Hi, we've promised a care home partner a small service robot for older people living at home. It should drive up to someone, talk to them, show health and room readings on a screen, and hand over a drink or a dose of medicine. The drink is a full half-litre bottle: 520 g, 58 mm across, 230 mm tall. People will be in an armchair or in bed, so offer it 750 to 900 mm above the floor. It has to reach at least 150 mm beyond the front of the base, or 300 mm beyond one side where a bed frame keeps the robot back. Often there's no room to turn, so it must be able to sidle up to the chair.

With the arm parked, keep it within 600 mm wide and 450 mm deep so it gets through a 700 mm door. One carer has to lift it into a car, so 13 kg at most. 0.25 m/s is fast enough, with 2 hours on a charge. It must stop at the top of stairs. If the power fails or someone hits stop, the arm mustn't sag or drop what it's holding. It isn't a walking aid. We already have the 7 inch touchscreen, in a case 184 x 122 x 14 mm.

We'll build two a year. Aim for about €1,200 in parts each. We're a small prototype workshop: there's no money for moulds, our printers stop at 250 mm, and two people do all the assembly by hand.

## Design

**What the brief asks in numbers**

The bottle weighs 5.1 N. The hard cases are the bottle held far out, a stop with the bottle in the air, and a sideways approach near stairs. At two robots a year, nearly every shape must come from a printer, a laser, a lathe or sawn stock.

**1. A tower, so that the drink starts at hand height**

A low base with a long lifting arm would need more motor torque for every extra millimetre of link. I put the loads and a short arm on a top deck 670 mm up. Lifted 60 mm out of its bin, the bottle is held at 870 mm. With a deck 50 mm lower the robot would tip about 8% later, but a drooping hand would then offer the drink only up to about 848 mm at the front, not 898.

- The decks are clear acrylic, 400 mm wide. That takes the 184 mm screen on its stands beside a 124 mm bin. Aluminium of the same thickness would add about 4 kg and break the 13 kg limit.
- The upper decks are 320 x 5 mm. The base deck is 380 x 8 mm.
- Eight 20 x 20 x 225 mm aluminium posts and four 117 mm pillars carry them. The post rows stand 340 mm apart below and 300 mm above, so each post end gets its own screw.
- Battery, wheel motors and most boards are fixed on or under the base deck, which keeps the weight low.

**2. Wheels that go sideways**

Two driven wheels with castors must turn before they can move sideways. Four 100 mm mecanum wheels need not.

- At one turn a second they give 0.31 m/s, enough for 0.25 m/s.
- Each gearmotor is limited to 0.4 N m, or 8 N at the floor. Accelerating 12 kg at 0.5 m/s² takes 6 N of the 32 N available. At their 1.8 N m stall the wheels would push until they slipped, too hard among frail people.

**3. An arm on a slide**

The folded arm cannot grasp nearer than about 230 mm from its waist. The bottle stands 261 mm away when the waist is toward the left, so it can be picked from there. From that place, though, the arm reaches only about 150 mm past the right side. A waist fixed at the right would stand 157 mm from the bottle, too close to pick it up. A 207 mm slide serves both.

It runs on two 9 mm guides and an 8 mm screw with 8 mm lead. A belt on a 20-tooth pulley would move 40 mm a turn, so a push on the carriage would load the motor with five times the torque. The screw lets the level slide do without a brake.

**4. Rods keep the hand level**

A plain chain of joints would put the bottle 375 mm from the shoulder: 5.1 N x 0.375 m = 1.9 N m, before the arm's own weight. I use two 120 mm links with levelling rods. The rods take the hand's moment back to the shoulder wall, so only the 120 mm links count as levers.

| Joint | Needed | Running | Holding | Brake |
|---|---|---|---|---|
| Shoulder | about 1.0 N m | 1.23 | 1.76 | 1.44 |
| Elbow | about 0.9 N m | 1.23 | 1.76 | 1.44 |
| Waist | acceleration only | 0.88 | 1.26 | 1.44 |

The bottle accounts for 5.1 N x 0.12 m = 0.61 N m of the shoulder's need; hand and links make up the rest. Without reduction the motor holds only 0.39 N m, so 20:90 belts give 4.5:1.

The elbow motor also sits at the shoulder and works through a 35 mm lever and a rod. At the elbow its 0.29 kg would add 0.34 N m and take the shoulder past its running torque.

The links are printed in PETG. Ball bearings carry every arm joint and rod end. An aluminium waist spindle is screwed straight to the steel guide blocks, so the arm's overturning moment bypasses the printed carriage.

**5. Holding on without power**

- Waist, shoulder and elbow each have a spring-applied 0.32 N m brake on the motor shaft, where the belt multiplies it by 4.5.
- A torsion spring closes the jaws and a servo opens them. On the bottle it gives 0.32 N m, or about 4.7 N a jaw: 0.32 / (2 x 0.04 x cos 31°).
- The stop button drops a relay that cuts all motors and brake coils.

**6. The bin does the aiming**

A camera would cost money and software time. Instead, a coned cup holds the bottle to 0.4 mm a side, and a tapered nest does the same for the medicine tray. A 25 mm clear tube on the tray gives the jaws and the user something to lift.

**7. Supply and leads**

An 11.1 V, 10 Ah pack feeds everything through a 10 A fuse; all drives at their limits draw 7.7 A. Fourteen leads run to the carriage in a cable chain and are tied at both ends. Twelve go on to the arm in a loop that takes up the waist's turn. The 3.3 V and 5 V sensors have different plugs.

**Making**

- Laser: acrylic decks, rubber pads, aluminium motor plates, steel brake plates and wheel brackets (the brackets are then bent).
- Sawn stock: posts, slide beams, pillars, brass wheel hubs, the clear grip tube. The end plates are sawn, then milled.
- Turning: waist spindle, sleeves, brass pivot bushes.
- Printing in PETG: arm, carriage, gripper, bin, housings and stands. Links lie flat or on their sides, so layers run along them. The longest print, the forearm, takes 35 + 6.5 + 120 + 9.5 = 171 mm of the printers' 250. Bearing seats have 0.2 mm of play for epoxy, because printed bores scatter too much for a press fit.
- Wound wire: the grip spring. Etched: the main board.
- Bought: wheels, motors, brakes, servo, belts, guides, screw, bearings, sensors, modules, battery and cable chain.

**Assembly and service**

1. Fit wheel units, then boards and battery, while the base is open.
2. Add pillars, decks and posts upward.
3. Build the slide on the top deck, fit the deck to the tower, then add screen and bin.
4. Lower the turret on to its spindle; fit the waist belt and brake.
5. Fit near wall, upper arm, elbow pulley and far wall, with each belt laid round its small pulley before the brake goes on. Wind the belts on to the large pulleys, slide the motors to tension them and clamp.
6. Add forearm, bell crank, wrist, front rod and gripper.
7. Tie the leads with each joint at its limit, home the axes, and test the stop with a bottle in the jaws.

For a new waist belt, the waist encoder, the magnet glued in the socket of the M6 screw under it, that screw and the waist brake come off; then the turret lifts off.

**Check against the brief**

- **600 x 450 mm parked:** met, about 516 x 385 mm including the slide motor's lead and the fuse cap.
- **13 kg:** to be weighed. The design figure is 11.6 kg, from a piece-by-piece estimate.
- **520 g bottle:** torque met. The hand may droop by an estimated 6° with both links raised; to be tested.
- **Handover:** met from 750 to 870 mm, not shown up to 900 mm at the front. At 870 mm height the bottle reaches about 175 mm past the front and 350 mm past the right side. The forearm rises only 8° above level, so the 150 mm past the front hold up to about 915 mm, and the 300 mm past the side up to about 930 mm. The hand's possible droop takes 145 x sin 6° = 15 mm at the bottle, 145 mm from the wrist, which with 2 mm of deck sag leaves 915 - 15 - 2 = 898 mm at the front; the new links must raise that with room for error, as droop and sag are estimates. At 750 mm, with the upper arm 10° above level and the forearm 42° below, the bottle is 35 + 118 + 89 + 143 = 385 mm from the waist: 385 - 225 = 160 mm past the front, or 385 - 50 = 335 mm past the side. The jaws hold the medicine tray at the same point, so it reaches as far.
- **0.25 m/s and sideways travel:** met, sideways at 0.125 m/s.
- **Driving up to someone:** not shown. Wheel encoders, a gyro and distance sensors that see 300 mm cannot find a person, so how it is guided, or who steers it, must be settled before release.
- **Talking and readings:** to be tested. A speech module with a speaker, a finger sensor and a room sensor are fitted, and the touchscreen sits between two printed stands.
- **2 hours:** to be tested. It needs an average below 5 A. The arm motors are off while the arm waits.
- **Stairs:** to be tested. Stopping takes about 12 mm. Floor sensors look 45 mm ahead of the wheels' contact, but only about 15 mm outside them when moving sideways, so the controller limits all sideways travel to 0.125 m/s from the first drive on, which at least halves the 12 mm.
- **Power loss:** met by the arm, 1.44 N m against 1.0; missed by the grip. It needs a friction coefficient of about 0.55, too much to count on with a wet bottle, which must be tested. A grip spring twice as strong must bring that down to 0.27; it takes thicker wire and more turns, so that its stress does not rise, a servo that can keep up 0.94 N m with the jaws wide open instead of 0.47, and gears and a 6 V supply that bear this servo's stall.
- **€1,200:** not costed; a priced parts list must settle it before release. Printed parts without tooling, stock profile, hobby-size motors and the absence of a camera serve it.

Weak spots (all still open):

- About 19 N at the top deck tips it forward or back with the bottle stowed. With the arm fully out to the side, I estimate 12 N. Wheels, base deck and floor sensors must spread within 600 x 450 mm, and the links must grow with them, as 32 mm more base at the front would leave 175 - 32 = 143 mm of the 150 asked. The 32 mm to spare at front and back add only about 12 x 9.8 x 0.032 / 0.67 = 5.6 N, so release waits until it has stood a passer-by's knock.
- There is no bumper and no obstacle sensor above the base. Soft switch strips along the upper decks must stop the wheels at a touch and give by more than the 12 mm of stopping. Higher up they would bar the arm's way, so distance sensors on the top deck must look up and out past the bottle's cap, and the jaws must park inside the deck's edge.
- The slide has no encoder and must home again if pushed. Nothing reports a push, so the controller must home it before every pick and return, or it needs an encoder.
- The top deck may sag about 2 mm under slide and arm, and more with time, as acrylic creeps. A profile between the two posts on each side, and one under the slide that joins them, must support it.
- The grip spring reaches about 1,170 MPa with the jaws wide open, and more inside the tight bend at its end, so its life needs a test. The stronger spring's wire and bend must first be sized for fatigue.

What these weak spots and the grip still need is not in the model that follows. Next:

1. Settle stance and links together, as both alter the reach, and check that the longer links still lift the bottle and fold far enough to pick it up; release waits for all of this.
2. Draw strips, upper sensors, deck profiles and spring, then try a table edge and a wet bottle; release waits for both.

design.py (build123d, millimetres) builds the pieces and their assembly, and ends with product, the parts list, where each made piece names the folder of its shop programs. Its other words: bodies: what moves as one, the first standing still; joins: how the copies of a body hold; joints: a tree, each at 0 in the pose drawn; after: joints that move first; loose: taken away before the rest moves; stops: copies that meet at the end of a range; loops: pins that close a linkage; couples: gears, screws, belts and cables; rolls: how it runs on the floor; springs: their two ends; cables: drawn only; order: each copy with the way it comes from, and how far; show: about six seconds of the product at work; along: threaded on before the wire is fixed; yearly: how many are made in a year; spec: the ratings, loads, sizes and flows of such a product; drives: what moves each axis; tools: tool points with their payload; unit: two parts of one bought reducer or screw. Part 1 of 4:

FILE: design.py
"""Home service robot for older people: mecanum base, acrylic tower, screw slide and printed parallelogram arm."""

import math
from contextlib import contextmanager

from build123d import *


# Holes
CLEAR = {3: 3.4, 4: 4.5, 5: 5.5, 6: 6.6}
LASER_M3 = 3.6  # coarse clearance, which the laser cuts in a 5 mm deck
COUNTERSINK = {3: 6.8}  # for ISO 10642 heads
HEAD_ROOM = 15.6  # round an M5 head and its washer
PILOT = 2.3  # for 2.9 tapping screws
INSERT = {3: (4, 4), 4: (5, 6)}  # hole and length of a heat-set insert
WIDE_WASHER = {3: (3.2, 9, 0.8), 5: (5.3, 15, 1.2), 6: (6.4, 18, 1.6)}  # ISO 7093: bore, outside, thickness
LEAD_IN, GLUE = 0.4, 0.2  # a printed seat's chamfer, and its play for the epoxy: the printer scatters too much for a press fit
CAPTIVE = 0.5  # play round a spacer, whose bore keeps it in line for the bolt
FLOAT = 0.3  # the second seat of a pair is deeper, so that the spacer between the inner rings sets the distance
BEARINGS = {"623": (3, 5.2, 10, 4), "624": (4, 6.9, 13, 5), "686": (6, 8.2, 13, 5), "688": (8, 10.6, 16, 5), "6802": (15, 17.9, 24, 5)}  # bore, inner ring, outside, width
HALL_D, HALL_L, MAGNET_D, MAGNET_L = 5, 10, 4, 2  # home switches
TIE_HOLE, TIE_W, TIE_T, ARM_BUNDLE, CARRIAGE_BUNDLE = 4, 2.5, 1, 11.5, 15  # cable ties and the looms that they hold
CLIP, CLIP_WAY, UPPER_CLIP, FORE_CLIP = 10, 4.4, 70, 55  # for the servo lead

# Tower
DECK_W, DECK_D, DECK_T, DECK_R = 400, 320, 5, 6
BASE_D, BASE_T, BASE_R, BASE_Z = 380, 8, 15, 88
PILLAR_D, PILLAR_L, PILLAR_X = 14, 117, 188
POST, POST_L, POST_Y, LOWER_X, UPPER_X = 20, 225, 145, 170, 150
POST_CORE, END_THREAD = 4.2, 14  # 20-series T-slot profile, tapped M5
LOW_Z = BASE_Z + PILLAR_L + DECK_T
MID_Z = LOW_Z + POST_L + DECK_T
TOP_Z = MID_Z + POST_L + DECK_T
GROMMET_HOLE, GROMMET_BORE = 20, 16
RISER = (-40, 125)  # where the harness passes the decks
VOICE_WAY, SCREEN_WAY, MOTOR_WAY = (-112, -69), (-30, -85), (84, -35)

# Wheels
WHEEL_D, WHEEL_W, WHEEL_X, WHEEL_Y = 100, 49, 142, 125
ROLLERS, ROLLER_D, ROLLER_L = 9, 19, 52
WINDOW, WINDOW_R = (54, 88), 8
GEARBOX_D, GEARBOX_X, SHAFT_OFFSET, FACE_CIRCLE = 37, 111, 7, 31  # 37 mm gearmotor face
BRACKET_W, BRACKET_T, BRACKET_R, BRACKET_FOOT, BRACKET_DROP = 46, 2.5, 2, 38, 14
BRACKET_CORNER, BOSS_HOLE = 4, 12.5
BRACKET_TOP = BASE_Z - BASE_T - WHEEL_D / 2
BRACKET_BOLTS = [(x, z) for x in (-17, 17) for z in (-10, -30)]
HUB_AF, HUB_L, HUB_BORE, HUB_DEPTH, HUB_SET, HUB_START = 12, 30, 6, 16, (5, 11), 7

# Electrics
BOARD_T, STANDOFF_L = 1.6, 10
BOARD_UP = WIDE_WASHER[3][2] + STANDOFF_L
MAIN_BOARD, MAIN_HOLES, MAIN_AT = (110, 80), (100, 70), (0, -118)
SOCKETS = {"battery": (-39, 33), "left power": (11, 33), "arm power": (24, 33), "right power": (37, 33), "stop": (-50, 24), "charger": (-15, -25),
           "left signals": (-50, 0), "right signals": (50, 0), "range 1": (-36, -35), "range 2": (36, -35), "range 3": (25, -35), "range 4": (-25, -35),
           "floor 1": (-29, -27.5), "floor 2": (-39, -27.5), "floor 3": (29, -27.5), "floor 4": (39, -27.5),
           "health": (-13, -35), "room": (13, -35), "screen": (0, -35), "voice": (-50, -22), "arm signals": (50, -22)}  # on the main board
DRIVER_HOLES, DRIVER_AT = (43, 43), (40, -35)
CONTROLLER_HOLES, CONTROLLER_AT = (94, 46), (-45, 50)
CHARGER_HOLES, CHARGER_AT = (45, 21), (0, 122)
BATTERY, BATTERY_AT = (112, 70, 40), (0, 55)
SIDE_BAY_X, SIDE_BAY, BATTERY_BAY, BOARD_BAY, DRIVER_BAY = 134, (60, 124), (108, 50), (80, 52), (30, 30)  # windows that lighten the base deck and air pack and boards
TRAY_FLOOR, TRAY_WALL, TRAY_H, TRAY_BOLTS = 4, 2.4, 20, (132, 50)
STRAP_W, STRAP_T, STRAP_X = 20, 1.2, 30
PANEL_W, PANEL_H, PANEL_T, PANEL_FOOT, PANEL_AT = 80, 40, 3, 22, (68, 186)
PANEL_ROW, ROCKER_X, FUSE_X, JACK_X, PANEL_BOLTS = 26, 23, -3, -27, [(-12, -14), (12, -14)]
ROCKER_D, ROCKER_DEPTH = 20, 23
STOP_AT = (-178, 105)  # on the top deck, open from above and beyond the arm's reach
HOLDER, HOLDER_POCKET, HOLDER_SCREWS, RANGER_HOLES = (50, 19, 22), (45.5, 14, 13), [(-10, 4.5), (10, 4.5)], 37
RANGER_SOCKET = 12.4
FLOOR_SENSOR, FLOOR_SENSOR_AT, FLOOR_SENSOR_HOLES, FLOOR_SENSOR_WAY = (12, 32, 9), (182, 170), 24, 9  # under each corner, ahead and outboard of the wheel
HEALTH_AT, ROOM_AT, SENSOR_HOLES = (5, -147), (43, -146), 12
HEALTH_PLUG, HEALTH_SOCKET = (8, 5, 16), (7, 7)  # its plug; how far out from the middle and how high the socket's floor lies

# Screen, bin and voice box
SCREEN, DISPLAY, SCREEN_LEAN = (184, 122, 14), (154, 86), 24
SCREEN_AT, SCREEN_SCREWS = (-54, -152, 6.5), (20, 50)  # its lower front edge; screws up its sides
STAND_T, STAND_FOOT, STAND_FRONT, STAND_BACK, STAND_RISE = 4, 36, -7, 38, 62
STAND_R, STAND_BOLTS = 2, [(26, 3), (26, 27)]
BIN, BIN_AT, BIN_WALL, BIN_FLOOR, BIN_R = (124, 114, 48), (137, -97), 2.4, 4, 6
BIN_DIVIDERS, BIN_BOLTS = (-11, 9), [(-36, 40), (-36, -28), (54, -49)]
BOTTLE_D, BOTTLE_H, BOTTLE_AT = 58, 230, (21, -25)
MEDICINE, MEDICINE_AT, MEDICINE_WALL, MEDICINE_R = (64, 41, 18), (24, 32), 2, 4  # level with the rim, on a raised floor
GRIP_D, GRIP_WALL, GRIP_L, GRIP_AT, GRIP_SPIGOT = 25, 2, 58, (17, 2), 10  # the clear grip by which arm and user lift it
MEDICINE_FLOOR = BIN[2] - MEDICINE[2]
NEST_PLAY, CUP_SEAT, CUP_H, CUP_MOUTH = 0.4, 14, 26, 72  # a coned cup centres the bottle
NEST_SEAT, NEST_H, NEST_FLARE, KEY = 4, 12, 3.2, (10, 4, 6)  # a tapered nest centres the medicine box, and a cone (foot, tip, high) lets it in one way round only
VOICE, VOICE_AT, VOICE_WALL, VOICE_R = (120, 85, 48), (-140, -58), 2.4, 8
VOICE_SCREWS, GRILLE, GRILLE_AT, SPEAKER_HOLES = (108, 73), (50, 30), (0, 18), 64
MODULE_DROP, VOICE_MODULES = 8.5, {"Speech module": ((-20, -21), (50, 28)), "Network module": ((28, -21), (34, 26))}

# Slide
SLIDE_Y, SCREW_H = 35, 23
BEAM_X, BEAM_L, BEAM_Y, BEAM_SCREWS = -98, 280, 22, (28, 252)
PLATE_W, PLATE_H, PLATE_T = 64, 45, 10
PLATE_SEAT = BEARINGS["688"][2] - 0.01  # a light press
PLATE_BORE, PLATE_COUNTERBORE, MOUNT_BOLT_X, SLIDE_HOME = 13, (10, 3.2), 26.5, (-25, 14)
GUIDE_L, GUIDE_PITCH, GUIDE_SCREWS, GUIDE_H, BLOCK_HOLES = 275, 20, (0, 4, 9, 13), 10, (16, 15)  # MGN9H
LEAD_D, LEAD, LEAD_L, LEAD_X, NUT_CIRCLE = 8, 8, 330, -130, 16  # T8 screw and flange nut
MOUNT_L, MOUNT_T = 48, 5
CARRIAGE_BACK, CARRIAGE_FRONT, CARRIAGE_W, CARRIAGE_T, LUG_X, LUG_T, TUNNEL = 41, 32, 70, 12, -31, 10, 7
BLOCK_THREAD, BLOCK_COUNTERBORE = 3, 2.5
SCREW_Z = TOP_Z + SCREW_H
CARRIAGE_Z = TOP_Z + POST + GUIDE_H + CARRIAGE_T

# Cable chain 10 x 20: it rolls on the top deck behind the slide, from a fixed end at mid-stroke to a shelf on the carriage
CHAIN_W, CHAIN_H, CHAIN_R, CHAIN_LINKS, CHAIN_PITCH = 26, 15, 28, 10, 20
CHAIN_FOOT, CHAIN_HEAD_X = (16, 136), -27  # its end pins: on the deck, and from the waist
CHAIN_END, CHAIN_WALL, CHAIN_SCREWS, CHAIN_TIE, CHAIN_WAY = 24, 2.5, [(-17, -6), (-17, 6)], -34, -80  # end bracket, tie and grommet, from the pin
CHAIN_HEAD, SHELF_H = (CHAIN_HEAD_X, CHAIN_FOOT[1] - SLIDE_Y), TOP_Z + 2 * CHAIN_R - CARRIAGE_Z

# Steppers and belts
NEMA, NEMA_HOLES, NEMA_PILOT, NEMA_SHAFT, NEMA_WALL = 42.3, 31, 22, (5, 24), 5  # NEMA 17 face
SHAFT_FLAT, ENCODER_T = (2, 4), 4  # the flat's height over the axis and its start; the dark cap on a shoulder or elbow motor
WAIST_MOTOR_L, ARM_MOTOR_L, SLIDE_MOTOR_L, SLIDE_SOCKET = 34, 38, 48, 24
BELT_PITCH, BELT_W, BIG_TEETH, SMALL_TEETH, RIM_W, RIM_D = 2, 6, 90, 20, 9, 59  # GT2
WAIST_CENTRES, ARM_CENTRES = 61, 50  # belts of 240 and 220
SLACKEN, TIGHTEN, WASHER_SINK = 1.5, 1, 0.8  # each belt's motor slides in slots
MOTOR_PLATE, MOTOR_PLATE_T, MOTOR_PLATE_TAB = (44, 56), 3, (24, 12)  # carries a shoulder or elbow motor and cools it
MOTOR_PLATE_SCREWS = [(-13, 27.5), (13, 27.5), (-7, -26.5), (7, -26.5)]
BELT_LINE, PULLEY_L, PULLEY_BELT, PULLEY_SET = 13.5, 16, 5, 12.4  # the belt's middle from the motor's face; a small pulley's length, and its belt and set screw from its outer end
THERMISTOR_L, THERMISTOR_D = 12, 3.6  # ring lug on a motor plate

# Spring-applied brakes of waist, shoulder and elbow: each sits on the end of its motor's shaft, beyond the pulley, on two standoffs
BRAKE_D, BRAKE_L, BRAKE_HOLES, BRAKE_SEAT, BRAKE_HUB, BRAKE_SOCKET = 37, 14, 29, 10, (10, -1.2, 4.5), (4, 9)  # hub: across, from, to; socket: out, up
BRAKE_PLATE_AT, BRAKE_PLATE_T, BRAKE_RING, BRAKE_EAR = 18, 2, (17, 25), 4  # from the motor's face

# Arm: lengths, and its pose in degrees above level
WAIST_X, SHOULDER_AHEAD, SHOULDER_UP = -51, 35, 124
LINK, LEVER, REAR_CRANK, FRONT_CRANK = 120, 35, (38, 146), (35, 42)  # the crank's front arm stands steep, so that its rod stays clear of dead centre with the forearm raised
UPPER_ANGLE, FORE_ANGLE, HAND_ANGLE = 83, -8, -7
DRUM_D, DRUM_H, TURRET_H, SILL = 64, 30, 50, 3
SPINDLE_FOOT, SPINDLE_NECK, SPINDLE_SHOULDER, SPINDLE_SEATS, SPINDLE_THREAD = 40, (22, 3), 17.5, (4, 38), 17
POST_W, POST_H, WAIST_LUG = 24, 28, (40, 8, 9)  # the waist's stop post, and the lugs that meet it: reach, thick, high
WAIST_ENCODER, WAIST_ENCODER_HOLES, WAIST_ENCODER_SOCKET = (18, 40), 34, (-6, 7)  # reads a magnet on the spindle's screw
CHEEK_W, CHEEK_IN, CHEEK_BOLTS, CHEEK_BOLT_H, HOME_RADIUS, HOME_ANGLE = 56, 27, (-18, 18), 41, 22, 200  # the cheeks stand far enough apart for two brakes
CHEEK_OUT = CHEEK_IN + NEMA_WALL
STUD_D, STUD_H, STUD_ANGLE, STUD_PLAY = 6, 3.5, 20, 0.4  # end stops: a stud on each cheek runs in a groove of its pulley
UPPER_W, UPPER_HALF, UPPER_HUB, UPPER_BACK, FORK_HALF, FORK_DEPTH, HUB_SCREWS = 20, 12, 32, 9, 7, 40, 11.5
FORE_HALF, FORE_ENDS, FORE_HUMP, TAIL_HALF = 6, (11, 9.5), (54, 1.5, 15), 3
ROD_W, ROD_T, ROD_EYE, ROD_BOW, EAR_R, EAR_T, CRANK_IN, CHEEK_EAR = 12, 5, 15, 10, 6.5, 6, 13, 15
PIVOT_FLANGE, PIVOT_SHANK, PIVOT_NOSE, FORK_PLAY = (8, 1), (6, 5), (5, 2), 0.1  # a rod's pivot bush; play at each side of a fork
WRIST_NOSE, WRIST_FLOOR, WRIST_TOP, WRIST_SCREWS = 38, -9, 6, [(x, y) for x in (17, 32) for y in (-7, 7)]
SLEEVE_D, SLEEVE_BORE, SLEEVE_L, BUSH_L, SPACER_D = 8, 6.2, 25, 6.5, 6.5
SPINDLE_D, WAIST_SLEEVE_D, WAIST_SLEEVE_BORE = 14.99, 18, 15.5  # a slip fit: the turret lifts off for a new belt
CHEEK_TIE = (-40, -38)
CHEEK_RIB_FOOT, CHEEK_RIB_H, CHEEK_RIB_GAP = (-CHEEK_W / 2, -24, 4), 8, 2  # a rib braces the rear rod's boss, and leaves the belt a way over the pulley's flange
WAIST_RANGE, SHOULDER_RANGE, ELBOW_RANGE, GRIP_RANGE = (-110, 90), (-32, 78), (-16, 97), (-16, 60)

# Gripper: x forward from the wrist, z up
GEAR_MODULE, GEAR_TEETH, GEAR_T, BACKLASH, GEAR_X = 1.5, 18, 10.5, 0.3, 62  # wide enough for the stalled servo
GEAR_Y = GEAR_MODULE * GEAR_TEETH / 2
JAW_LINK, JAW_ANGLE, JAW_OFFSET, JAW_LINK_W, JAW_LINK_T, JAW_EYE = 40, 20, (22, -7.5), 7, 5.6, 8.4
PIN_D, PIN_L, PIN_PLAY = 4, 6, 0.2  # shoulder screw
PALM_T, PALM_NECK, PIVOT_Z, COVER_Z, COVER_T, COVER_LEGS = 10, 6, -3.7, 7.6, 2.4, [(45, -23), (45, 23)]
SPRING_CAP = (24, 2)  # the round cap on the cover, and its roof
SPRING_ROOM, SPRING_ARBOR, CAP_LUG = 19.5, 13.5, (4, 11.5)  # the bore and spigot that guide the spring; width and reach of the cap's lugs
SPRING_WIRE, SPRING_COIL, SPRING_TURNS, SPRING_PITCH, SPRING_WOUND = 1.6, 17, 7, 1.7, 100  # closes the jaws without power
SPRING_LEG, SPRING_BEND, SPRING_CROSS, SPRING_PIN, SPRING_PIN_D = 27, 4, 8, (25, 1), 5  # its long leg bears on a pin of the idler link, its cross leg lies in the cap
SPRING_WAY = (-10, 50)  # the long leg leaves the idler gear between the tooth gaps at these angles
SERVO, SERVO_OFFSET, SERVO_HOLES, HORN_CIRCLE = (19.8, 40.4), 10.2, (10, 48), 14  # standard-size servo
FINGER_T, FINGER_KNEE, FINGER_TIP, PAD_L, PAD_T = 9, (58, 4), (83, -14.7), 10, 1.5
FINGER_HALF, SIDE_PAD = 4.5, 14  # the second pad lies so far along the flank, where a bottle touches

ADD, CUT = Mode.ADD, Mode.SUBTRACT
UP, DOWN, LEFT, RIGHT, FRONT, BACK = (0, 0, 1), (0, 0, -1), (-1, 0, 0), (1, 0, 0), (0, -1, 0), (0, 1, 0)


# Patterns, outlines and features that many pieces share

def polar(radius, angle, start=(0, 0)):
    return (start[0] + radius * math.cos(math.radians(angle)), start[1] + radius * math.sin(math.radians(angle)))


def grid(size, centre=(0, 0)):
    return [(centre[0] + i * size[0] / 2, centre[1] + j * size[1] / 2) for i in (-1, 1) for j in (-1, 1)]


def pair(pitch, centre=(0, 0)):
    return [(centre[0] + i * pitch / 2, centre[1]) for i in (-1, 1)]


def shifted(points, by):
    return [(x + by[0], y + by[1]) for x, y in points]


def hull(*circles):
    """A band round circles (x, y, radius), given anticlockwise."""
    pairs = list(zip(circles, circles[1:] + circles[:1]))
    normals = [math.degrees(math.atan2(b[1] - a[1], b[0] - a[0]) - math.acos((a[2] - b[2]) / math.dist(a[:2], b[:2]))) for a, b in pairs]
    with BuildSketch() as band:
        with BuildLine():
            for k, (a, b) in enumerate(pairs):
                sweep_angle = (normals[k] - normals[k - 1]) % 360
                CenterArc(a[:2], a[2], normals[k - 1], sweep_angle)
                Line(polar(a[2], normals[k], a), polar(b[2], normals[k], b))
        make_face()
    return band.sketch


def level(z, on=Plane.XY):
    return on.offset(z)


def slab(outline, z0, z1, mode=ADD, on=Plane.XY):
    extrude(level(z0, on) * outline, amount=z1 - z0, dir=on.z_dir, mode=mode)


def block(x, y, z, mode=ADD):
    with Locations(tuple(sum(span) / 2 for span in (x, y, z))):
        Box(*(abs(span[1] - span[0]) for span in (x, y, z)), mode=mode)


def boss(d, z0, z1, at=((0, 0),), on=Plane.XY, mode=ADD):
    with Locations(level((z0 + z1) / 2, on)), Locations(*at):
        Cylinder(d / 2, abs(z1 - z0), mode=mode)


def bore(d, z0, z1, at=((0, 0),), on=Plane.XY):
    boss(d, z0, z1, at, on, CUT)


def turned(profile, at=((0, 0),), mode=ADD):
    """Revolves (radius, z) points about upright axes."""
    for x, y in at:
        with BuildSketch(Plane((x, y, 0), x_dir=RIGHT, z_dir=FRONT), mode=Mode.PRIVATE) as section:
            Polygon(*profile, align=None)
        revolve(section.sketch, Axis((x, y, 0), UP), mode=mode)


def hexagon(across_flats, at=(0, 0), turn=0):
    with BuildSketch() as outline:
        with Locations(at):
            RegularPolygon(across_flats / 2, 6, major_radius=False, rotation=turn)
    return outline.sketch


def rounded(size, radius, at=(0, 0)):
    with BuildSketch() as outline:
        with Locations(at):
            RectangleRounded(size[0], size[1], radius)
    return outline.sketch


def seat(bearing, mouth, floor, through, at=((0, 0),)):
    """A printed bearing seat from z = mouth to its shoulder, which runs out in a cone to the bore behind."""
    r, way, ledge = (BEARINGS[bearing][2] + GLUE) / 2, math.copysign(1, floor - mouth), 0.6
    turned([(0, mouth), (r + LEAD_IN, mouth), (r, mouth + way * LEAD_IN), (r, floor), (r - ledge, floor), (through / 2, floor + way * (r - ledge - through / 2)),
            (0, floor + way * (r - ledge - through / 2))], at, CUT)


def countersink(d, z, way, at):
    turned([(0, z), (COUNTERSINK[d] / 2, z), (0, z + way * COUNTERSINK[d] / 2)], at, CUT)


def pivot_hole(at, face, back):
    """The seat of a rod's pivot bush, which goes in from z = back until its flange stops; the rod runs beyond z = face."""
    r, way = (PIVOT_SHANK[0] + GLUE) / 2, math.copysign(1, back - face)
    ledge = face + way * PIVOT_SHANK[1]
    turned([(0, face), (r, face), (r, ledge - way * 0.3), (r + 0.3, ledge), (0, ledge)], [at], CUT)
    if ledge != back:
        bore(PIVOT_FLANGE[0] + GLUE, ledge, back, [at])


def stop_groove(face, span, link_angle):
    """The arc in a pulley's face in which the cheek's stud runs; its ends stop the joint."""
    spare = math.degrees(STUD_PLAY / HOME_RADIUS)
    with BuildSketch(level(face), mode=Mode.PRIVATE) as groove:
        SlotArc(CenterArc((0, 0), HOME_RADIUS, STUD_ANGLE - link_angle + span[0] + spare, span[1] - span[0] - 2 * spare, mode=Mode.PRIVATE), STUD_D + 2 * STUD_PLAY)
    extrude(groove.sketch, amount=-math.copysign(STUD_H - 0.5, face), dir=UP, mode=CUT)


def motor_face(z0, z1, at):
    bore(NEMA_PILOT + 0.3, z0, z1, [at])
    bore(CLEAR[3], z0, z1, grid((NEMA_HOLES, NEMA_HOLES), at))


def belt_slots(width, places, z0, z1, slacken=1):
    """Slots in which places can move along y: toward slacken to put the belt on, and back to tension it."""
    with BuildSketch(level(z0), mode=Mode.PRIVATE) as slots:
        with Locations(*shifted(places, (0, slacken * (SLACKEN - TIGHTEN) / 2))):
            SlotCenterToCenter(SLACKEN + TIGHTEN, width, rotation=90)
    extrude(slots.sketch, amount=z1 - z0, dir=UP, mode=CUT)


def tie_holes(bundle, at, across):
    return [polar(side * (bundle + TIE_T) / 2, across, at) for side in (-1, 1)]


def tip_radius(teeth):
    return teeth * BELT_PITCH / math.tau - 0.254  # GT2 pitch line offset


def belt_teeth(teeth):
    with BuildSketch() as wheel:
        Circle(tip_radius(teeth))
        with PolarLocations(tip_radius(teeth) - 0.15, teeth):
            Circle(0.6, mode=CUT)
    return wheel.sketch


def pulley_rim(z):
    """Ninety teeth between two coned flanges, from z up."""
    tip, flange = tip_radius(BIG_TEETH), 1.3
    slab(belt_teeth(BIG_TEETH), z + flange, z + RIM_W - flange)
    for face, way in ((z, 1), (z + RIM_W, -1)):
        turned([(0, face), (RIM_D / 2, face), (RIM_D / 2, face + way * 0.4), (tip + 0.1, face + way * flange), (0, face + way * flange)])


ACROSS_X, ACROSS_Y = Plane.YZ, Plane.ZX  # holes along x are placed by (y, z), holes along y by (z, x)
POSTS = {x: grid((2 * x, 2 * POST_Y)) for x in (PILLAR_X, LOWER_X, UPPER_X)}
RANGERS = [Plane(tuple(c * reach for c in way[:2]) + (BASE_Z,), x_dir=Vector(UP).cross(Vector(way)), z_dir=way).location
           for way, reach in ((FRONT, BASE_D / 2 - 24), (RIGHT, DECK_W / 2 - 28), (BACK, BASE_D / 2 - 24), (LEFT, DECK_W / 2 - 28))]
AXLES = [Plane((i * GEARBOX_X, j * WHEEL_Y, WHEEL_D / 2), x_dir=(0, i, 0), z_dir=(i, 0, 0)).location for j in (-1, 1) for i in (-1, 1)]
GEARBOX_SCREWS = [polar(FACE_CIRCLE / 2, angle, (0, SHAFT_OFFSET)) for angle in (0, 180, 240, 300)]
MOTOR_WAYS = pair(2 * MOTOR_WAY[0], (0, MOTOR_WAY[1]))
LOOM_WAY, DECK_TIE = ((CHAIN_FOOT[0] + x, CHAIN_FOOT[1]) for x in (CHAIN_WAY, CHAIN_TIE))
CARRIAGE_TIE = (CHAIN_HEAD[0] + CHAIN_TIE, CHAIN_HEAD[1])
TOP_WAYS = [LOOM_WAY, VOICE_WAY, SCREEN_WAY]
FLOOR_SENSORS = [Pos(x, y, BASE_Z - BASE_T) for x, y in grid([2 * c for c in FLOOR_SENSOR_AT])]
FLOOR_SENSOR_SCREWS, WAIST_ENCODER_SCREWS = ([(0, y) for y, _ in pair(pitch)] for pitch in (FLOOR_SENSOR_HOLES, WAIST_ENCODER_HOLES))
DRIVERS = pair(2 * DRIVER_AT[0], (0, DRIVER_AT[1]))
STANDS = [(SCREEN_AT[0] + side * SCREEN[0] / 2, SCREEN_AT[1]) for side in (-1, 1)]
STAND_HOLES = [(x + side * dx, y + dy) for side, (x, y) in zip((-1, 1), STANDS) for dx, dy in STAND_BOLTS]
BEAM_HOLES = [(BEAM_X + x, SLIDE_Y + side * BEAM_Y) for side in (-1, 1) for x in BEAM_SCREWS]
PLATE_BEAMS, PLATE_BOLTS = pair(2 * BEAM_Y, (0, POST / 2 - SCREW_H)), pair(2 * MOUNT_BOLT_X)
MOTOR_SCREWS, BRAKE_SCREWS = grid((NEMA_HOLES, NEMA_HOLES)), pair(BRAKE_HOLES)
BRAKE_POSTS, PLAIN_SCREWS = ([(x, y) for x, y in MOTOR_SCREWS if side * y > 0] for side in (-1, 1))  # a brake's standoffs take the two holes away from the belt
NUT_SCREWS = [polar(NUT_CIRCLE / 2, angle) for angle in range(45, 360, 90)]
BLOCK_SCREWS = [hole for side in (-1, 1) for hole in grid(BLOCK_HOLES, (0, side * BEAM_Y))]
SPINDLE_SCREWS = [(x, y) for x, y in BLOCK_SCREWS if abs(y) < BEAM_Y]
CARRIAGE_SCREWS = [hole for hole in BLOCK_SCREWS if hole not in SPINDLE_SCREWS]
PULLEY_SCREWS = [polar(HUB_SCREWS, angle) for angle in (0, 120, 240)]
REAR_PIVOT, FRONT_PIVOT, HOME_AT = polar(*REAR_CRANK), polar(*FRONT_CRANK), polar(HOME_RADIUS, HOME_ANGLE)
WRIST_PIVOT = polar(FRONT_CRANK[0], FRONT_CRANK[1] - HAND_ANGLE)
SHOULDER_MAGNET = polar(HOME_RADIUS, HOME_ANGLE + SHOULDER_RANGE[0] - UPPER_ANGLE)
ELBOW_MAGNET = polar(HOME_RADIUS, HOME_ANGLE + ELBOW_RANGE[0] - FORE_ANGLE)
WAIST_RIM = BELT_LINE - NEMA_WALL - RIM_W / 2
SERVO_CENTRE = (GEAR_X, GEAR_Y - SERVO_OFFSET)
LINK_PIVOTS = [(GEAR_X + JAW_OFFSET[0], side * (GEAR_Y + JAW_OFFSET[1])) for side in (1, -1)]


def plan(place):
    return (place.position.X, place.position.Y)


# Tower

def deck(depth, thickness, radius, holes):
    """An acrylic deck with holes {diameter: places}."""
    with BuildPart() as sheet:
        with BuildSketch():
            RectangleRounded(DECK_W, depth, radius)
            for d, places in holes.items():
                with Locations(*places):
                    Circle(d / 2, mode=CUT)
        extrude(amount=thickness)
    return sheet.part


def make_base_deck():
    small = grid(MAIN_HOLES, MAIN_AT) + grid(CHARGER_HOLES, CHARGER_AT) + [hole for at in DRIVERS for hole in grid(DRIVER_HOLES, at)]
    small += [plan(at * Pos(x, 0, z)) for at in RANGERS for x, z in HOLDER_SCREWS] + [hole for at in FLOOR_SENSORS for hole in shifted(FLOOR_SENSOR_SCREWS, plan(at))]
    bolts = [plan(at * Pos(x, 0, z)) for at in AXLES for x, z in BRACKET_BOLTS] + grid(TRAY_BOLTS, BATTERY_AT) + shifted(PANEL_BOLTS, PANEL_AT)
    with BuildPart() as base:
        add(deck(BASE_D, BASE_T, BASE_R, {CLEAR[3]: small, CLEAR[4]: bolts, CLEAR[5]: POSTS[PILLAR_X], FLOOR_SENSOR_WAY: [plan(at) for at in FLOOR_SENSORS], GROMMET_HOLE: MOTOR_WAYS}))
        with BuildSketch():
            with GridLocations(2 * WHEEL_X, 2 * WHEEL_Y, 2, 2):
                RectangleRounded(*WINDOW, WINDOW_R)
            for size, places in ((SIDE_BAY, pair(2 * SIDE_BAY_X)), (BATTERY_BAY, [BATTERY_AT]), (BOARD_BAY, [MAIN_AT]), (DRIVER_BAY, DRIVERS)):
                with Locations(*places):
                    RectangleRounded(*size, WINDOW_R)
        extrude(amount=BASE_T, mode=CUT)
    return base.part


def make_low_deck():
    return deck(DECK_D, DECK_T, DECK_R, {CLEAR[5]: POSTS[PILLAR_X] + POSTS[LOWER_X], GROMMET_HOLE: [RISER]})


def make_middle_deck():
    small = grid(CONTROLLER_HOLES, CONTROLLER_AT) + pair(SENSOR_HOLES, HEALTH_AT) + pair(SENSOR_HOLES, ROOM_AT)
    return deck(DECK_D, DECK_T, DECK_R, {LASER_M3: small, CLEAR[5]: POSTS[LOWER_X] + POSTS[UPPER_X], GROMMET_HOLE: [RISER]})


def make_top_deck():
    return deck(DECK_D, DECK_T, DECK_R, {LASER_M3: grid(VOICE_SCREWS, VOICE_AT) + shifted(CHAIN_SCREWS, CHAIN_FOOT), TIE_HOLE: tie_holes(CARRIAGE_BUNDLE, DECK_TIE, 90),
                                         CLEAR[4]: STAND_HOLES + shifted(BIN_BOLTS, BIN_AT), CLEAR[5]: POSTS[UPPER_X] + BEAM_HOLES, 16.2: [STOP_AT], GROMMET_HOLE: TOP_WAYS})


SLOT_HALF = [(9.5, 10), (3.1, 10), (3.1, 8.2), (5.5, 8.2), (5.5, 6.6), (2.8, 3.9)]  # 20-series profile, slot 6
PROFILE = [polar(math.hypot(x, y), math.degrees(math.atan2(y, x)) + turn) for turn in range(0, 360, 90) for x, y in SLOT_HALF + [(-x, y) for x, y in SLOT_HALF[::-1]]]


def profile(length):
    with BuildPart() as bar:
        with BuildSketch():
            Polygon(*PROFILE, align=None)
            Circle(POST_CORE / 2, mode=CUT)
        extrude(amount=length)
        bore(5, 0, END_THREAD)
        bore(5, length - END_THREAD, length)
    return bar.part


def make_post():
    return profile(POST_L)


def make_pillar():
    with BuildPart() as pillar:
        boss(PILLAR_D, 0, PILLAR_L)
        for end, way in ((0, 1), (PILLAR_L, -1)):
            turned([(0, end), (2.5, end), (2.5, end + way * END_THREAD), (2.1, end + way * END_THREAD), (2.1, end + way * (END_THREAD + 3)), (0, end + way * (END_THREAD + 4.2))], mode=CUT)
    return pillar.part


# Wheel drive: z runs outward along the axle from the gearbox face, y up

def make_motor_bracket():
    with BuildPart() as bracket:
        with BuildSketch(ACROSS_X) as section:
            inner = BRACKET_TOP - BRACKET_T
            Polygon((-BRACKET_DROP, 0), (inner, 0), (inner, -BRACKET_FOOT), (BRACKET_TOP, -BRACKET_FOOT), (BRACKET_TOP, BRACKET_T), (-BRACKET_DROP, BRACKET_T), align=None)
            fillet(section.vertices().sort_by_distance((inner, 0))[0], BRACKET_R)
            fillet(section.vertices().sort_by_distance((BRACKET_TOP, BRACKET_T))[0], BRACKET_R + BRACKET_T)
        extrude(amount=BRACKET_W / 2, both=True)
        fillet(bracket.edges().filter_by(Axis.Z).group_by(Axis.Y)[0] + bracket.edges().filter_by(Axis.Y).group_by(Axis.Z)[0], BRACKET_CORNER)
        bore(BOSS_HOLE, 0, BRACKET_T)
        bore(CLEAR[3], 0, BRACKET_T, GEARBOX_SCREWS)
        bore(CLEAR[4], inner, BRACKET_TOP, [(z, x) for x, z in BRACKET_BOLTS], ACROSS_Y)
    return bracket.part


def make_wheel_hub():
    with BuildPart() as hub:
        slab(hexagon(HUB_AF), 0, HUB_L)
        turned([(0, 0), (HUB_BORE / 2 + LEAD_IN, 0), (HUB_BORE / 2, LEAD_IN), (HUB_BORE / 2, HUB_DEPTH), (2, HUB_DEPTH + 0.6), (2, HUB_L), (0, HUB_L)], mode=CUT)
        bore(3, 0, HUB_AF / 2, [(z, 0) for z in HUB_SET], ACROSS_Y)
    return hub.part


def make_gearmotor():
    centre = [(0, SHAFT_OFFSET)]
    with BuildPart() as motor:
        boss(GEARBOX_D, -24, 0, centre)
        boss(33, -47, -24, centre)
        boss(8, -50, -47, centre)
        boss(33, -51.6, -50, centre)  # encoder board
        boss(15, -56, -51.6, centre)
        block((-7, 7), (17, 22), (-58, -51.6))  # socket
        boss(12, 0, 6)
        bore(6.06, -6, 6)
        bore(3, -5, 0, GEARBOX_SCREWS)
    return motor.part


def make_gearmotor_shaft():
    with BuildPart() as shaft:
        boss(5.98, -5.9, 21.5)
        block((-3, 3), (2.5, 3), (8.5, 21.5), CUT)
    return shaft.part


def mecanum_wheel(hand):
    pitch_radius, socket, half = (WHEEL_D - ROLLER_D) / 2, HUB_START + HUB_L + GEARBOX_X - WHEEL_X, ROLLER_L / 2
    with BuildPart() as roller:
        with BuildSketch(Plane.XZ):
            with BuildLine():
                end = WHEEL_D / 2 - math.hypot(pitch_radius, half * math.sqrt(0.5))
                ThreePointArc((end, -half), (ROLLER_D / 2, 0), (end, half))
                lug = [(end, half), (2, half), (2, half + 1), (4, half + 1), (4, half + 4), (0, half + 4)]
                Polyline(*lug, *[(r, -z) for r, z in lug[::-1]])
            make_face()
        revolve(axis=Axis.Z)
    with BuildPart() as wheel:
        boss(44, -WHEEL_W / 2, WHEEL_W / 2)
        for side in (-1, 1):
            boss(88, side * (WHEEL_W / 2 - 2), side * WHEEL_W / 2)
        with PolarLocations(pitch_radius, ROLLERS, start_angle=-90):
            add(roller.part, rotation=(45 * hand, 0, 0))
        slab(hexagon(HUB_AF + 0.2), -WHEEL_W / 2, socket, CUT)
        bore(CLEAR[4], socket, socket + 6)
        bore(30, socket + 6, WHEEL_W / 2)
    return wheel.part


def make_left_hand_wheel():
    return mecanum_wheel(-1)


def make_right_hand_wheel():
    return mecanum_wheel(1)


# Electrics

def make_main_board():
    with BuildPart() as board:
        slab(rounded(MAIN_BOARD, 3), 0, BOARD_T)
        bore(3.2, 0, BOARD_T, grid(MAIN_HOLES))
    return board.part


def make_wheel_driver():
    with BuildPart() as module:
        slab(rounded((50, 50), 2), 0, BOARD_T)
        bore(3.2, 0, BOARD_T, grid(DRIVER_HOLES))
        block((-10, 10), (-9, 9), (BOARD_T, 5))
        for y in range(-8, 9, 4):  # heat sink
            block((-10, 10), (y - 0.6, y + 0.6), (5, 16))
        for y in (-20, 20):  # sockets
            block((-15, 15), (y - 3, y + 3), (BOARD_T, 9))
        boss(8, BOARD_T, 13, pair(34))
    return module.part


def make_arm_controller():
    with BuildPart() as module:
        slab(rounded((102, 54), 2), 0, BOARD_T)
        bore(3.2, 0, BOARD_T, grid(CONTROLLER_HOLES))
        for y in (-24, 24):  # stacking headers
            block((-38, 38), (y - 1.3, y + 1.3), (BOARD_T, 12))
        block((-40, 40), (-27, 27), (12, 12 + BOARD_T))
        for x in range(-30, 31, 20):  # stepper drivers with heat sinks
            block((x - 7.5, x + 7.5), (-12, 8), (12 + BOARD_T, 24))
            block((x - 4.5, x + 4.5), (-6.5, 2.5), (24, 30))
        block((-39, 39), (11, 24), (12 + BOARD_T, 21))  # two rows of sockets
        block((-20, 20), (-26, -15), (12 + BOARD_T, 22))  # servo regulator
    return module.part


def make_charger():
    with BuildPart() as module:
        slab(rounded((52, 28), 2), 0, BOARD_T)
        bore(3.2, 0, BOARD_T, grid(CHARGER_HOLES))
        block((-6, 6), (-6, 6), (BOARD_T, 9))  # coil
        boss(8, BOARD_T, 12, pair(23))
        for x in (-21, 21):  # sockets
            block((x - 3, x + 3), (-6, 6), (BOARD_T, 9))
    return module.part


def make_battery():
    with BuildPart() as pack:
        Box(*BATTERY, align=(Align.CENTER, Align.CENTER, Align.MIN))
        fillet(pack.edges().filter_by(Axis.X), 3)
        z = BATTERY[2] - 8
        block((BATTERY[0] / 2, BATTERY[0] / 2 + 8), (-5.1, 5.1), (z - 2.6, z + 2.6))  # XT30 socket
    return pack.part


TRAY_INSIDE = (BATTERY[0] + 1, BATTERY[1] + 1)
TRAY_OUTSIDE = tuple(size + 2 * TRAY_WALL for size in TRAY_INSIDE)


def make_battery_tray():
    with BuildPart() as tray:
        slab(rounded(TRAY_OUTSIDE, 3), 0, TRAY_H)
        slab(rounded((TRAY_BOLTS[0] + 14, TRAY_BOLTS[1] + 14), 6), 0, TRAY_FLOOR)
        slab(rounded(TRAY_INSIDE, 0.6), TRAY_FLOOR, TRAY_H, CUT)
        for x in (-STRAP_X, STRAP_X):
            block((x - STRAP_W / 2 - 0.5, x + STRAP_W / 2 + 0.5), (-TRAY_OUTSIDE[1], TRAY_OUTSIDE[1]), (0, STRAP_T + 0.4), CUT)
        bore(CLEAR[4], 0, TRAY_FLOOR, grid(TRAY_BOLTS))
    return tray.part


def make_strap():
    side = [(TRAY_OUTSIDE[1] / 2, STRAP_T + 0.4), (TRAY_OUTSIDE[1] / 2, TRAY_FLOOR + BATTERY[2] - 4), (BATTERY[1] / 2 - 1, TRAY_FLOOR + BATTERY[2])]
    with BuildPart() as strap:
        with BuildSketch(ACROSS_X):
            inside = Polygon(*side, *[(-y, z) for y, z in side[::-1]], align=None)
            offset(amount=STRAP_T)
            add(inside, mode=CUT)
        extrude(amount=STRAP_W / 2, both=True)
    return strap.part


def make_switch_panel():
    with BuildPart() as panel:
        slab(rounded((PANEL_H, PANEL_W), 1, (PANEL_H / 2, 0)), -PANEL_T, 0, on=ACROSS_Y)
        block((-PANEL_W / 2, PANEL_W / 2), (-PANEL_FOOT, -PANEL_T), (0, TRAY_FLOOR))
        for x in (-PANEL_W / 2 + 1, PANEL_W / 2 - 1 - TRAY_WALL):
            with BuildSketch(level(x, ACROSS_X)):
                Polygon((-PANEL_FOOT, TRAY_FLOOR), (-PANEL_T, TRAY_FLOOR), (-PANEL_T, PANEL_H - 6), align=None)
            extrude(amount=TRAY_WALL)
        bore(ROCKER_D + 0.2, -PANEL_T, 0, [(PANEL_ROW, ROCKER_X)], ACROSS_Y)
        bore(12.3, -PANEL_T, 0, [(PANEL_ROW, FUSE_X)], ACROSS_Y)
        bore(8.3, -PANEL_T, 0, [(PANEL_ROW, JACK_X)], ACROSS_Y)
        bore(CLEAR[4], 0, TRAY_FLOOR, PANEL_BOLTS)
    return panel.part


def make_main_switch():
    r = ROCKER_D / 2
    with BuildPart() as switch:
        turned([(0, 2), (r + 0.5, 2), (r + 1.5, 0), (r - 0.1, 0), (r - 0.1, 7 - ROCKER_DEPTH), (0, 7 - ROCKER_DEPTH)])
        with BuildSketch(Plane.XZ):
            Polygon((-7, 2), (7, 2), (7, 5.1), (-7, 3.1), align=None)
        extrude(amount=5, both=True)
        with BuildSketch(Plane.XZ):  # snap wings
            Polygon((0.5 - r, -9), (r - 0.5, -9), (r + 0.45, -PANEL_T - 0.1), (-r - 0.45, -PANEL_T - 0.1), align=None)
        extrude(amount=2, both=True)
        for x in (-3.5, 3.5):
            block((x - 0.4, x + 0.4), (-2.4, 2.4), (-ROCKER_DEPTH, 7 - ROCKER_DEPTH))
    return switch.part


def make_fuse_holder():
    with BuildPart() as holder:
        turned([(0, 9), (5.5, 9), (5.5, 3), (7.5, 3), (7.5, 0), (6, 0), (6, -11), (5, -11), (5, -26), (1.5, -26), (1.5, -31), (0, -31)])
    return holder.part


def make_charge_socket():
    with BuildPart() as socket:
        turned([(0, -7), (2.8, -7), (2.8, 2), (5, 2), (5, 0), (4, 0), (4, -8), (3.25, -8), (3.25, -13), (0, -13)])
    return socket.part


def make_stop_button():
    with BuildPart() as button:
        turned([(0, 21), (8, 20.5), (14, 18), (15, 13), (6, 11), (6, 5), (10, 5), (10, 0), (8, 0), (8, -15), (7, -15), (7, -30), (0, -30)])
    return button.part


def make_sensor_holder():
    """A hood for a distance sensor, which looks along z."""
    with BuildPart() as holder:
        slab(rounded(HOLDER[:2], 2, (0, HOLDER[1] / 2)), 0, HOLDER[2])
        floor = HOLDER[2] - HOLDER_POCKET[2]
        slab(rounded(HOLDER_POCKET[:2], 0.5, (0, HOLDER[1] / 2)), floor, HOLDER[2], CUT)
        bore(PILOT, 0, floor, pair(RANGER_HOLES, (0, HOLDER[1] / 2)))
        block((-5.6, 5.6), (HOLDER[1] / 2, HOLDER[1]), (floor, HOLDER[2]), CUT)  # for the sensor's socket
        bore(PILOT, 0, 9, [(z, x) for x, z in HOLDER_SCREWS], ACROSS_Y)
    return holder.part


def make_distance_sensor():
    with BuildPart() as sensor:
        slab(rounded((44.5, 7.5), 3.7), 0, 1.5)
        block((-14.7, 14.7), (-6.5, 6.5), (0, 7))
        block((-14.7, 14.7), (-4, 4), (7, 12))
        block((-5, 5), (6.5, RANGER_SOCKET), (0, 6))  # PH socket
        boss(6, 12, 13.5, pair(20))
        bore(3.2, 0, 1.5, pair(RANGER_HOLES))
    return sensor.part


def make_floor_sensor():
    """Hangs under z = 0 and looks down; its socket stands up through the deck."""
    with BuildPart() as sensor:
        slab(rounded(FLOOR_SENSOR[:2], 2), -FLOOR_SENSOR[2], 0)
        bore(4, -FLOOR_SENSOR[2], 1 - FLOOR_SENSOR[2], [(0, -3), (0, 3)])  # lenses
        block((-2, 2), (-3.5, 3.5), (0, BASE_T))
        bore(3, -7, 0, FLOOR_SENSOR_SCREWS)
    return sensor.part


def make_health_sensor():
    with BuildPart() as sensor:
        boss(21, 0, 16)
        fillet(sensor.edges().sort_by(Axis.Z)[-1], 3)
        with Locations((0, 0, 24)):
            Sphere(10, mode=CUT)  # finger rest
        slab(rounded(HEALTH_PLUG[1::-1], 0.5, (HEALTH_SOCKET[1], 0)), HEALTH_SOCKET[0], 11, CUT, ACROSS_Y)
        bore(3, 0, 6, pair(SENSOR_HOLES))
    return sensor.part


def make_sensor_plug():
    with BuildPart() as plug:
        slab(rounded((HEALTH_PLUG[0] + 0.04, HEALTH_PLUG[1]), 0.5), 0, HEALTH_PLUG[2])
    return plug.part


def make_room_sensor():
    with BuildPart() as sensor:
        slab(rounded((24, 24), 2), 0, 13)
        for x in range(-8, 9, 4):
            block((x - 0.7, x + 0.7), (-8, 8), (11, 13), CUT)
        bore(3, 0, 6, pair(SENSOR_HOLES))
    return sensor.part


def grommet(panel):
    lip, groove, inner = GROMMET_HOLE / 2 + 2, GROMMET_HOLE / 2, GROMMET_BORE / 2
    with BuildPart() as eye:
        turned([(inner, 1.5), (lip, 1.5), (lip, 0), (groove, 0), (groove, -panel), (lip - 1, -panel), (lip - 1.5, -panel - 1.5), (inner, -panel - 1.5)])
    return eye.part


def make_grommet():
    return grommet(DECK_T)


def make_base_grommet():
    return grommet(BASE_T)


def cable_tie(bundle):
    """Through two holes in a 5 mm plate under z = 0, and round a loom that runs along y."""
    r, corner = bundle / 2, 0.5
    with BuildPart() as tie:
        for grow, mode in ((TIE_T, ADD), (0, CUT)):
            slab(hull((corner - r, corner - DECK_T, corner + grow), (r - corner, corner - DECK_T, corner + grow), (0, r, r + grow)), -TIE_W / 2, TIE_W / 2, mode, Plane.XZ)
        block((r + 0.1, r + 4), (-2.3, 2.3), (0.5, 4))
    return tie.part


def make_arm_tie():
    return cable_tie(ARM_BUNDLE)


def make_carriage_tie():
    return cable_tie(CARRIAGE_BUNDLE)


def make_chain_end():
    """Stands on z = 0; the links leave its pins along x."""
    with BuildPart() as bracket:
        block((-CHAIN_END, 0), (-CHAIN_W / 2, CHAIN_W / 2), (0, CHAIN_H))
        boss(CHAIN_H - 1, -CHAIN_W / 2, CHAIN_W / 2, [(CHAIN_H / 2, 0)], ACROSS_Y)
        block((-CHAIN_END, CHAIN_H), (CHAIN_WALL - CHAIN_W / 2, CHAIN_W / 2 - CHAIN_WALL), (CHAIN_WALL, CHAIN_H), CUT)
        block((-CHAIN_END / 2, CHAIN_H), (CHAIN_WALL - CHAIN_W / 2, CHAIN_W / 2 - CHAIN_WALL), (0, CHAIN_WALL), CUT)
        bore(5, -CHAIN_W / 2, CHAIN_W / 2, [(CHAIN_H / 2, 0)], ACROSS_Y)
        bore(CLEAR[3], 0, CHAIN_WALL, CHAIN_SCREWS)
    return bracket.part


def make_lead_clip():
    """The lead runs along x."""
    half = CLIP_WAY / 2
    with BuildPart() as clip:
        slab(rounded((CLIP, CLIP), 1), 0, 1)
        block((-3, 3), (-half - 1, half + 1), (1, CLIP_WAY + 2))
        block((-3, 3), (-half, half), (1, CLIP_WAY + 1), CUT)
        block((-3, 3), (half, half + 1), (1, 2), CUT)
    return clip.part


# Screen, bin and voice box

def make_screen():
    """z out of its face, y up from its lower edge."""
    with BuildPart() as case:
        slab(rounded(SCREEN[:2], 3, (0, SCREEN[1] / 2)), -SCREEN[2], 0)
        chamfer(case.faces().sort_by(Axis.Z)[-1].edges(), 0.8)
        block((-DISPLAY[0] / 2, DISPLAY[0] / 2), ((SCREEN[1] - DISPLAY[1]) / 2, (SCREEN[1] + DISPLAY[1]) / 2), (-5, 0), CUT)
        block((18, 30), (52, 58), (-SCREEN[2] - 4, -SCREEN[2]))  # socket
        for side in (-1, 1):
            bore(3, side * SCREEN[0] / 2, side * (SCREEN[0] / 2 - 6), [(y, -SCREEN[2] / 2) for y in SCREEN_SCREWS], ACROSS_X)
    return case.part


def make_display():
    with BuildPart() as glass:
        block((-DISPLAY[0] / 2, DISPLAY[0] / 2), ((SCREEN[1] - DISPLAY[1]) / 2, (SCREEN[1] + DISPLAY[1]) / 2), (-5, -0.3))
    return glass.part


def on_screen(up, behind):
    """(y, z) of a point on the screen's side, from the deck under its lower front edge."""
    return polar(behind, -SCREEN_LEAN, polar(up, 90 - SCREEN_LEAN, (0, SCREEN_AT[2])))


def make_right_stand():
    with BuildPart() as stand:
        slab(rounded((STAND_FOOT, STAND_BACK - STAND_FRONT), STAND_R, (STAND_FOOT / 2, (STAND_BACK + STAND_FRONT) / 2)), 0, STAND_T)
        with BuildSketch(ACROSS_X):
            Polygon((STAND_FRONT + STAND_R, 0), (STAND_BACK - STAND_R, 0), on_screen(STAND_RISE, SCREEN[2]), on_screen(STAND_RISE, 0), align=None)
        extrude(amount=STAND_T)
        bore(CLEAR[3], 0, STAND_T, [on_screen(up, SCREEN[2] / 2) for up in SCREEN_SCREWS], ACROSS_X)
        bore(CLEAR[4], 0, STAND_T, STAND_BOLTS)
    return stand.part


def over_post_screw(at, high):
    turned([(0, 0), (HEAD_ROOM / 2, 0), (HEAD_ROOM / 2, high + 1), (HEAD_ROOM / 2 - 5, high + 6), (0, high + 6)], [at], CUT)  # room for its head, with a roof that prints

def make_left_stand():
    with BuildPart() as stand:
        add(make_right_stand())
        mirror(about=Plane.YZ, mode=Mode.REPLACE)
        over_post_screw((-UPPER_X - STANDS[0][0], -POST_Y - STANDS[0][1]), STAND_T)
    return stand.part


BIN_INSIDE = (BIN[0] - 2 * BIN_WALL, BIN[1] - 2 * BIN_WALL)


def cone_key(z, at, play=0, mode=ADD):
    foot, tip, high = KEY
    turned([(0, z), (foot / 2 + play, z), (tip / 2 + play, z + high + play), (0, z + high + play)], [at], mode)


def make_bin():
    (x, y), cup, nest = BIN_DIVIDERS, BOTTLE_D / 2 + NEST_PLAY, [size + 2 * NEST_PLAY for size in MEDICINE[:2]]
    seat_top, nest_top = MEDICINE_FLOOR + NEST_SEAT, MEDICINE_FLOOR + NEST_H
    with BuildPart() as tray:
        slab(rounded(BIN[:2], BIN_R), 0, nest_top)
        chamfer(tray.faces().sort_by(Axis.Z)[0].edges(), LEAD_IN)
        block((-BIN[0] / 2, x), (-BIN[1] / 2, BIN[1] / 2), (BIN_FLOOR, nest_top), CUT)
        block((x, BIN[0] / 2), (-BIN[1] / 2, y), (CUP_H, nest_top), CUT)
        turned([(0, BIN_FLOOR), (cup, BIN_FLOOR), (cup, CUP_SEAT), (CUP_MOUTH / 2, CUP_H), (0, CUP_H)], [BOTTLE_AT], CUT)
        slab(rounded(nest, MEDICINE_R + NEST_PLAY, MEDICINE_AT), MEDICINE_FLOOR, seat_top, CUT)
        extrude(level(seat_top) * rounded(nest, MEDICINE_R + NEST_PLAY, MEDICINE_AT), amount=nest_top - seat_top, taper=-math.degrees(math.atan2(NEST_FLARE, nest_top - seat_top)), mode=CUT)
        cone_key(MEDICINE_FLOOR, shifted([GRIP_AT], MEDICINE_AT)[0])
        with BuildSketch(level(BIN_FLOOR)):  # walls and dividers
            RectangleRounded(*BIN[:2], BIN_R)
            RectangleRounded(*BIN_INSIDE, BIN_R - BIN_WALL, mode=CUT)
            with Locations((x, 0)):
                Rectangle(BIN_WALL, BIN[1])
            with Locations((x, y)):
                Rectangle(BIN[0] / 2 - x, BIN_WALL, align=(Align.MIN, Align.CENTER))
        extrude(amount=BIN[2] - BIN_FLOOR)
        bore(CLEAR[4], 0, BIN_FLOOR, BIN_BOLTS)
        bore(BUTTON_HEAD[4][0] + 1, BIN_FLOOR, CUP_H, BIN_BOLTS[-1:])
        over_post_screw((UPPER_X - BIN_AT[0], -POST_Y - BIN_AT[1]), BIN_FLOOR)
    return tray.part


BOTTLE_NECK, CAP_D, CAP_H = 25, 29, 13


def make_bottle():
    r, neck, shoulder, heel = BOTTLE_D / 2, BOTTLE_NECK / 2, 150, 6
    with BuildPart() as bottle:
        with BuildSketch(Plane.XZ):
            with BuildLine():
                Polyline((neck, BOTTLE_H - 20), (neck, BOTTLE_H - 1), (0, BOTTLE_H - 1), (0, 0), (r - heel, 0))
                RadiusArc((r - heel, 0), (r, heel), -heel)
                Line((r, heel), (r, shoulder))
                TangentArc((r, shoulder), (neck, BOTTLE_H - 20), tangent=(0, 1))
            make_face()
        revolve(axis=Axis.Z)
        bore(BOTTLE_NECK - 2, BOTTLE_H - 20, BOTTLE_H)
    return bottle.part


def make_bottle_cap():
    with BuildPart() as cap:
        boss(CAP_D, -CAP_H, 0)
        fillet(cap.edges().sort_by(Axis.Z)[-1], 1.2)
        bore(BOTTLE_NECK, -CAP_H, -1)
    return cap.part


def make_medicine_box():
    """A tray for one dose, which the arm lifts out of the bin and offers."""
    r = GRIP_D / 2 - GRIP_WALL - GLUE / 2
    with BuildPart() as tray:
        slab(rounded(MEDICINE[:2], MEDICINE_R), 0, MEDICINE[2])
        chamfer(tray.faces().sort_by(Axis.Z)[0].edges(), 1)
        slab(rounded([size - 2 * MEDICINE_WALL for size in MEDICINE[:2]], MEDICINE_R - MEDICINE_WALL), MEDICINE_WALL, MEDICINE[2], CUT)
        top = MEDICINE_WALL + GRIP_SPIGOT
        turned([(0, MEDICINE_WALL), (r, MEDICINE_WALL), (r, top - LEAD_IN), (r - LEAD_IN, top), (0, top)], [GRIP_AT])
        cone_key(0, GRIP_AT, 2 * NEST_PLAY, CUT)
    return tray.part


def make_box_grip():
    with BuildPart() as tube:
        boss(GRIP_D, 0, GRIP_L)
        bore(GRIP_D - 2 * GRIP_WALL, 0, GRIP_L)
    return tube.part


VOICE_CEILING = VOICE[2] - VOICE_WALL
MODULE_SCREWS = {name: pair(size[0] - 7, at) for name, (at, size) in VOICE_MODULES.items()}


def make_voice_box():
    with BuildPart() as shell:
        slab(rounded(VOICE[:2], VOICE_R), 0, VOICE[2])
        chamfer(shell.faces().sort_by(Axis.Z)[-1].edges(), 1.5)
        slab(rounded((VOICE[0] - 2 * VOICE_WALL, VOICE[1] - 2 * VOICE_WALL), VOICE_R - VOICE_WALL), 0, VOICE_CEILING, CUT)
        boss(9, 0, VOICE_CEILING, grid(VOICE_SCREWS))
        bore(PILOT, 0, 10, grid(VOICE_SCREWS))
        fittings, speaker = [hole for holes in MODULE_SCREWS.values() for hole in holes], pair(SPEAKER_HOLES, GRILLE_AT)
        boss(7, VOICE_CEILING - MODULE_DROP, VOICE_CEILING, fittings + speaker)
        bore(PILOT, VOICE_CEILING - MODULE_DROP, VOICE_CEILING, fittings)
        bore(CLEAR[3], VOICE_CEILING - MODULE_DROP, VOICE[2], speaker)
        slab(rounded((GRILLE[0] + 0.6, GRILLE[1] + 0.6), 6.3, GRILLE_AT), VOICE_CEILING, VOICE[2], CUT)
        bore(2, VOICE_CEILING, VOICE[2], [VOICE_MODULES["Speech module"][0]])  # microphone port
    return shell.part


def make_speaker():
    """Hangs under z = 0 by two ears."""
    with BuildPart() as speaker:
        slab(rounded((54, 34), 6), -8, MODULE_DROP - 0.3)
        slab(rounded(GRILLE, 6), MODULE_DROP - 0.3, MODULE_DROP + VOICE_WALL)
        slab(rounded((SPEAKER_HOLES + 8, 8), 3.9), -BOARD_T, 0)
        bore(3.2, -BOARD_T, 0, pair(SPEAKER_HOLES))
        for x in range(-18, 19, 4):
            block((x - 0.8, x + 0.8), (-11, 11), (MODULE_DROP + 1, MODULE_DROP + VOICE_WALL), CUT)
    return speaker.part


def hanging_module(name):
    size = VOICE_MODULES[name][1]
    with BuildPart() as module:
        slab(rounded(size, 1.5), -BOARD_T, 0)
        block((-8, 8), (-9, 4), (-4.5, -BOARD_T))
        block((-9, 9), (size[1] / 2 - 6, size[1] / 2 - 1), (-8, -BOARD_T))  # socket
        bore(3.2, -BOARD_T, 0, pair(size[0] - 7))
    return module.part


def make_speech_module():
    return hanging_module("Speech module")


def make_network_module():
    return hanging_module("Network module")


# Slide

def make_slide_beam():
    return profile(BEAM_L)


def make_end_plate():
    """z out of its outer face along the screw, y up."""
    with BuildPart() as plate:
        block((-PLATE_W / 2, PLATE_W / 2), (-SCREW_H, PLATE_H - SCREW_H), (-PLATE_T, 0))
        r, width = PLATE_SEAT / 2, BEARINGS["688"][3]
        turned([(0, 0), (r + LEAD_IN, 0), (r, -LEAD_IN), (r, -width), (PLATE_BORE / 2, -width), (PLATE_BORE / 2, -PLATE_T), (0, -PLATE_T)], mode=CUT)
        bore(CLEAR[5], -PLATE_T, 0, PLATE_BEAMS)
        bore(PLATE_COUNTERBORE[0], -PLATE_COUNTERBORE[1], 0, PLATE_BEAMS)
        bore(4, -PLATE_T, 0, PLATE_BOLTS)
        bore(HALL_D + GLUE, -PLATE_T, 0, [SLIDE_HOME])
    return plate.part


def make_motor_mount():
    half, wall = MOUNT_BOLT_X + 4.5, 9
    with BuildPart() as mount:
        block((-half, half), (-SCREW_H, 6), (0, MOUNT_L))
        block((wall - half, half - wall), (3 - SCREW_H, 6), (0, MOUNT_L - MOUNT_T), CUT)
        slab(rounded((NEMA + 0.7, NEMA + 0.7), 3), MOUNT_L - MOUNT_T, MOUNT_L)
        motor_face(MOUNT_L - MOUNT_T, MOUNT_L, (0, 0))
        bore(CLEAR[4], 0, MOUNT_L, PLATE_BOLTS)
    return mount.part


GUIDE_HOLES = [((GUIDE_L % GUIDE_PITCH) / 2 + k * GUIDE_PITCH, 0) for k in range(GUIDE_L // GUIDE_PITCH + 1)]
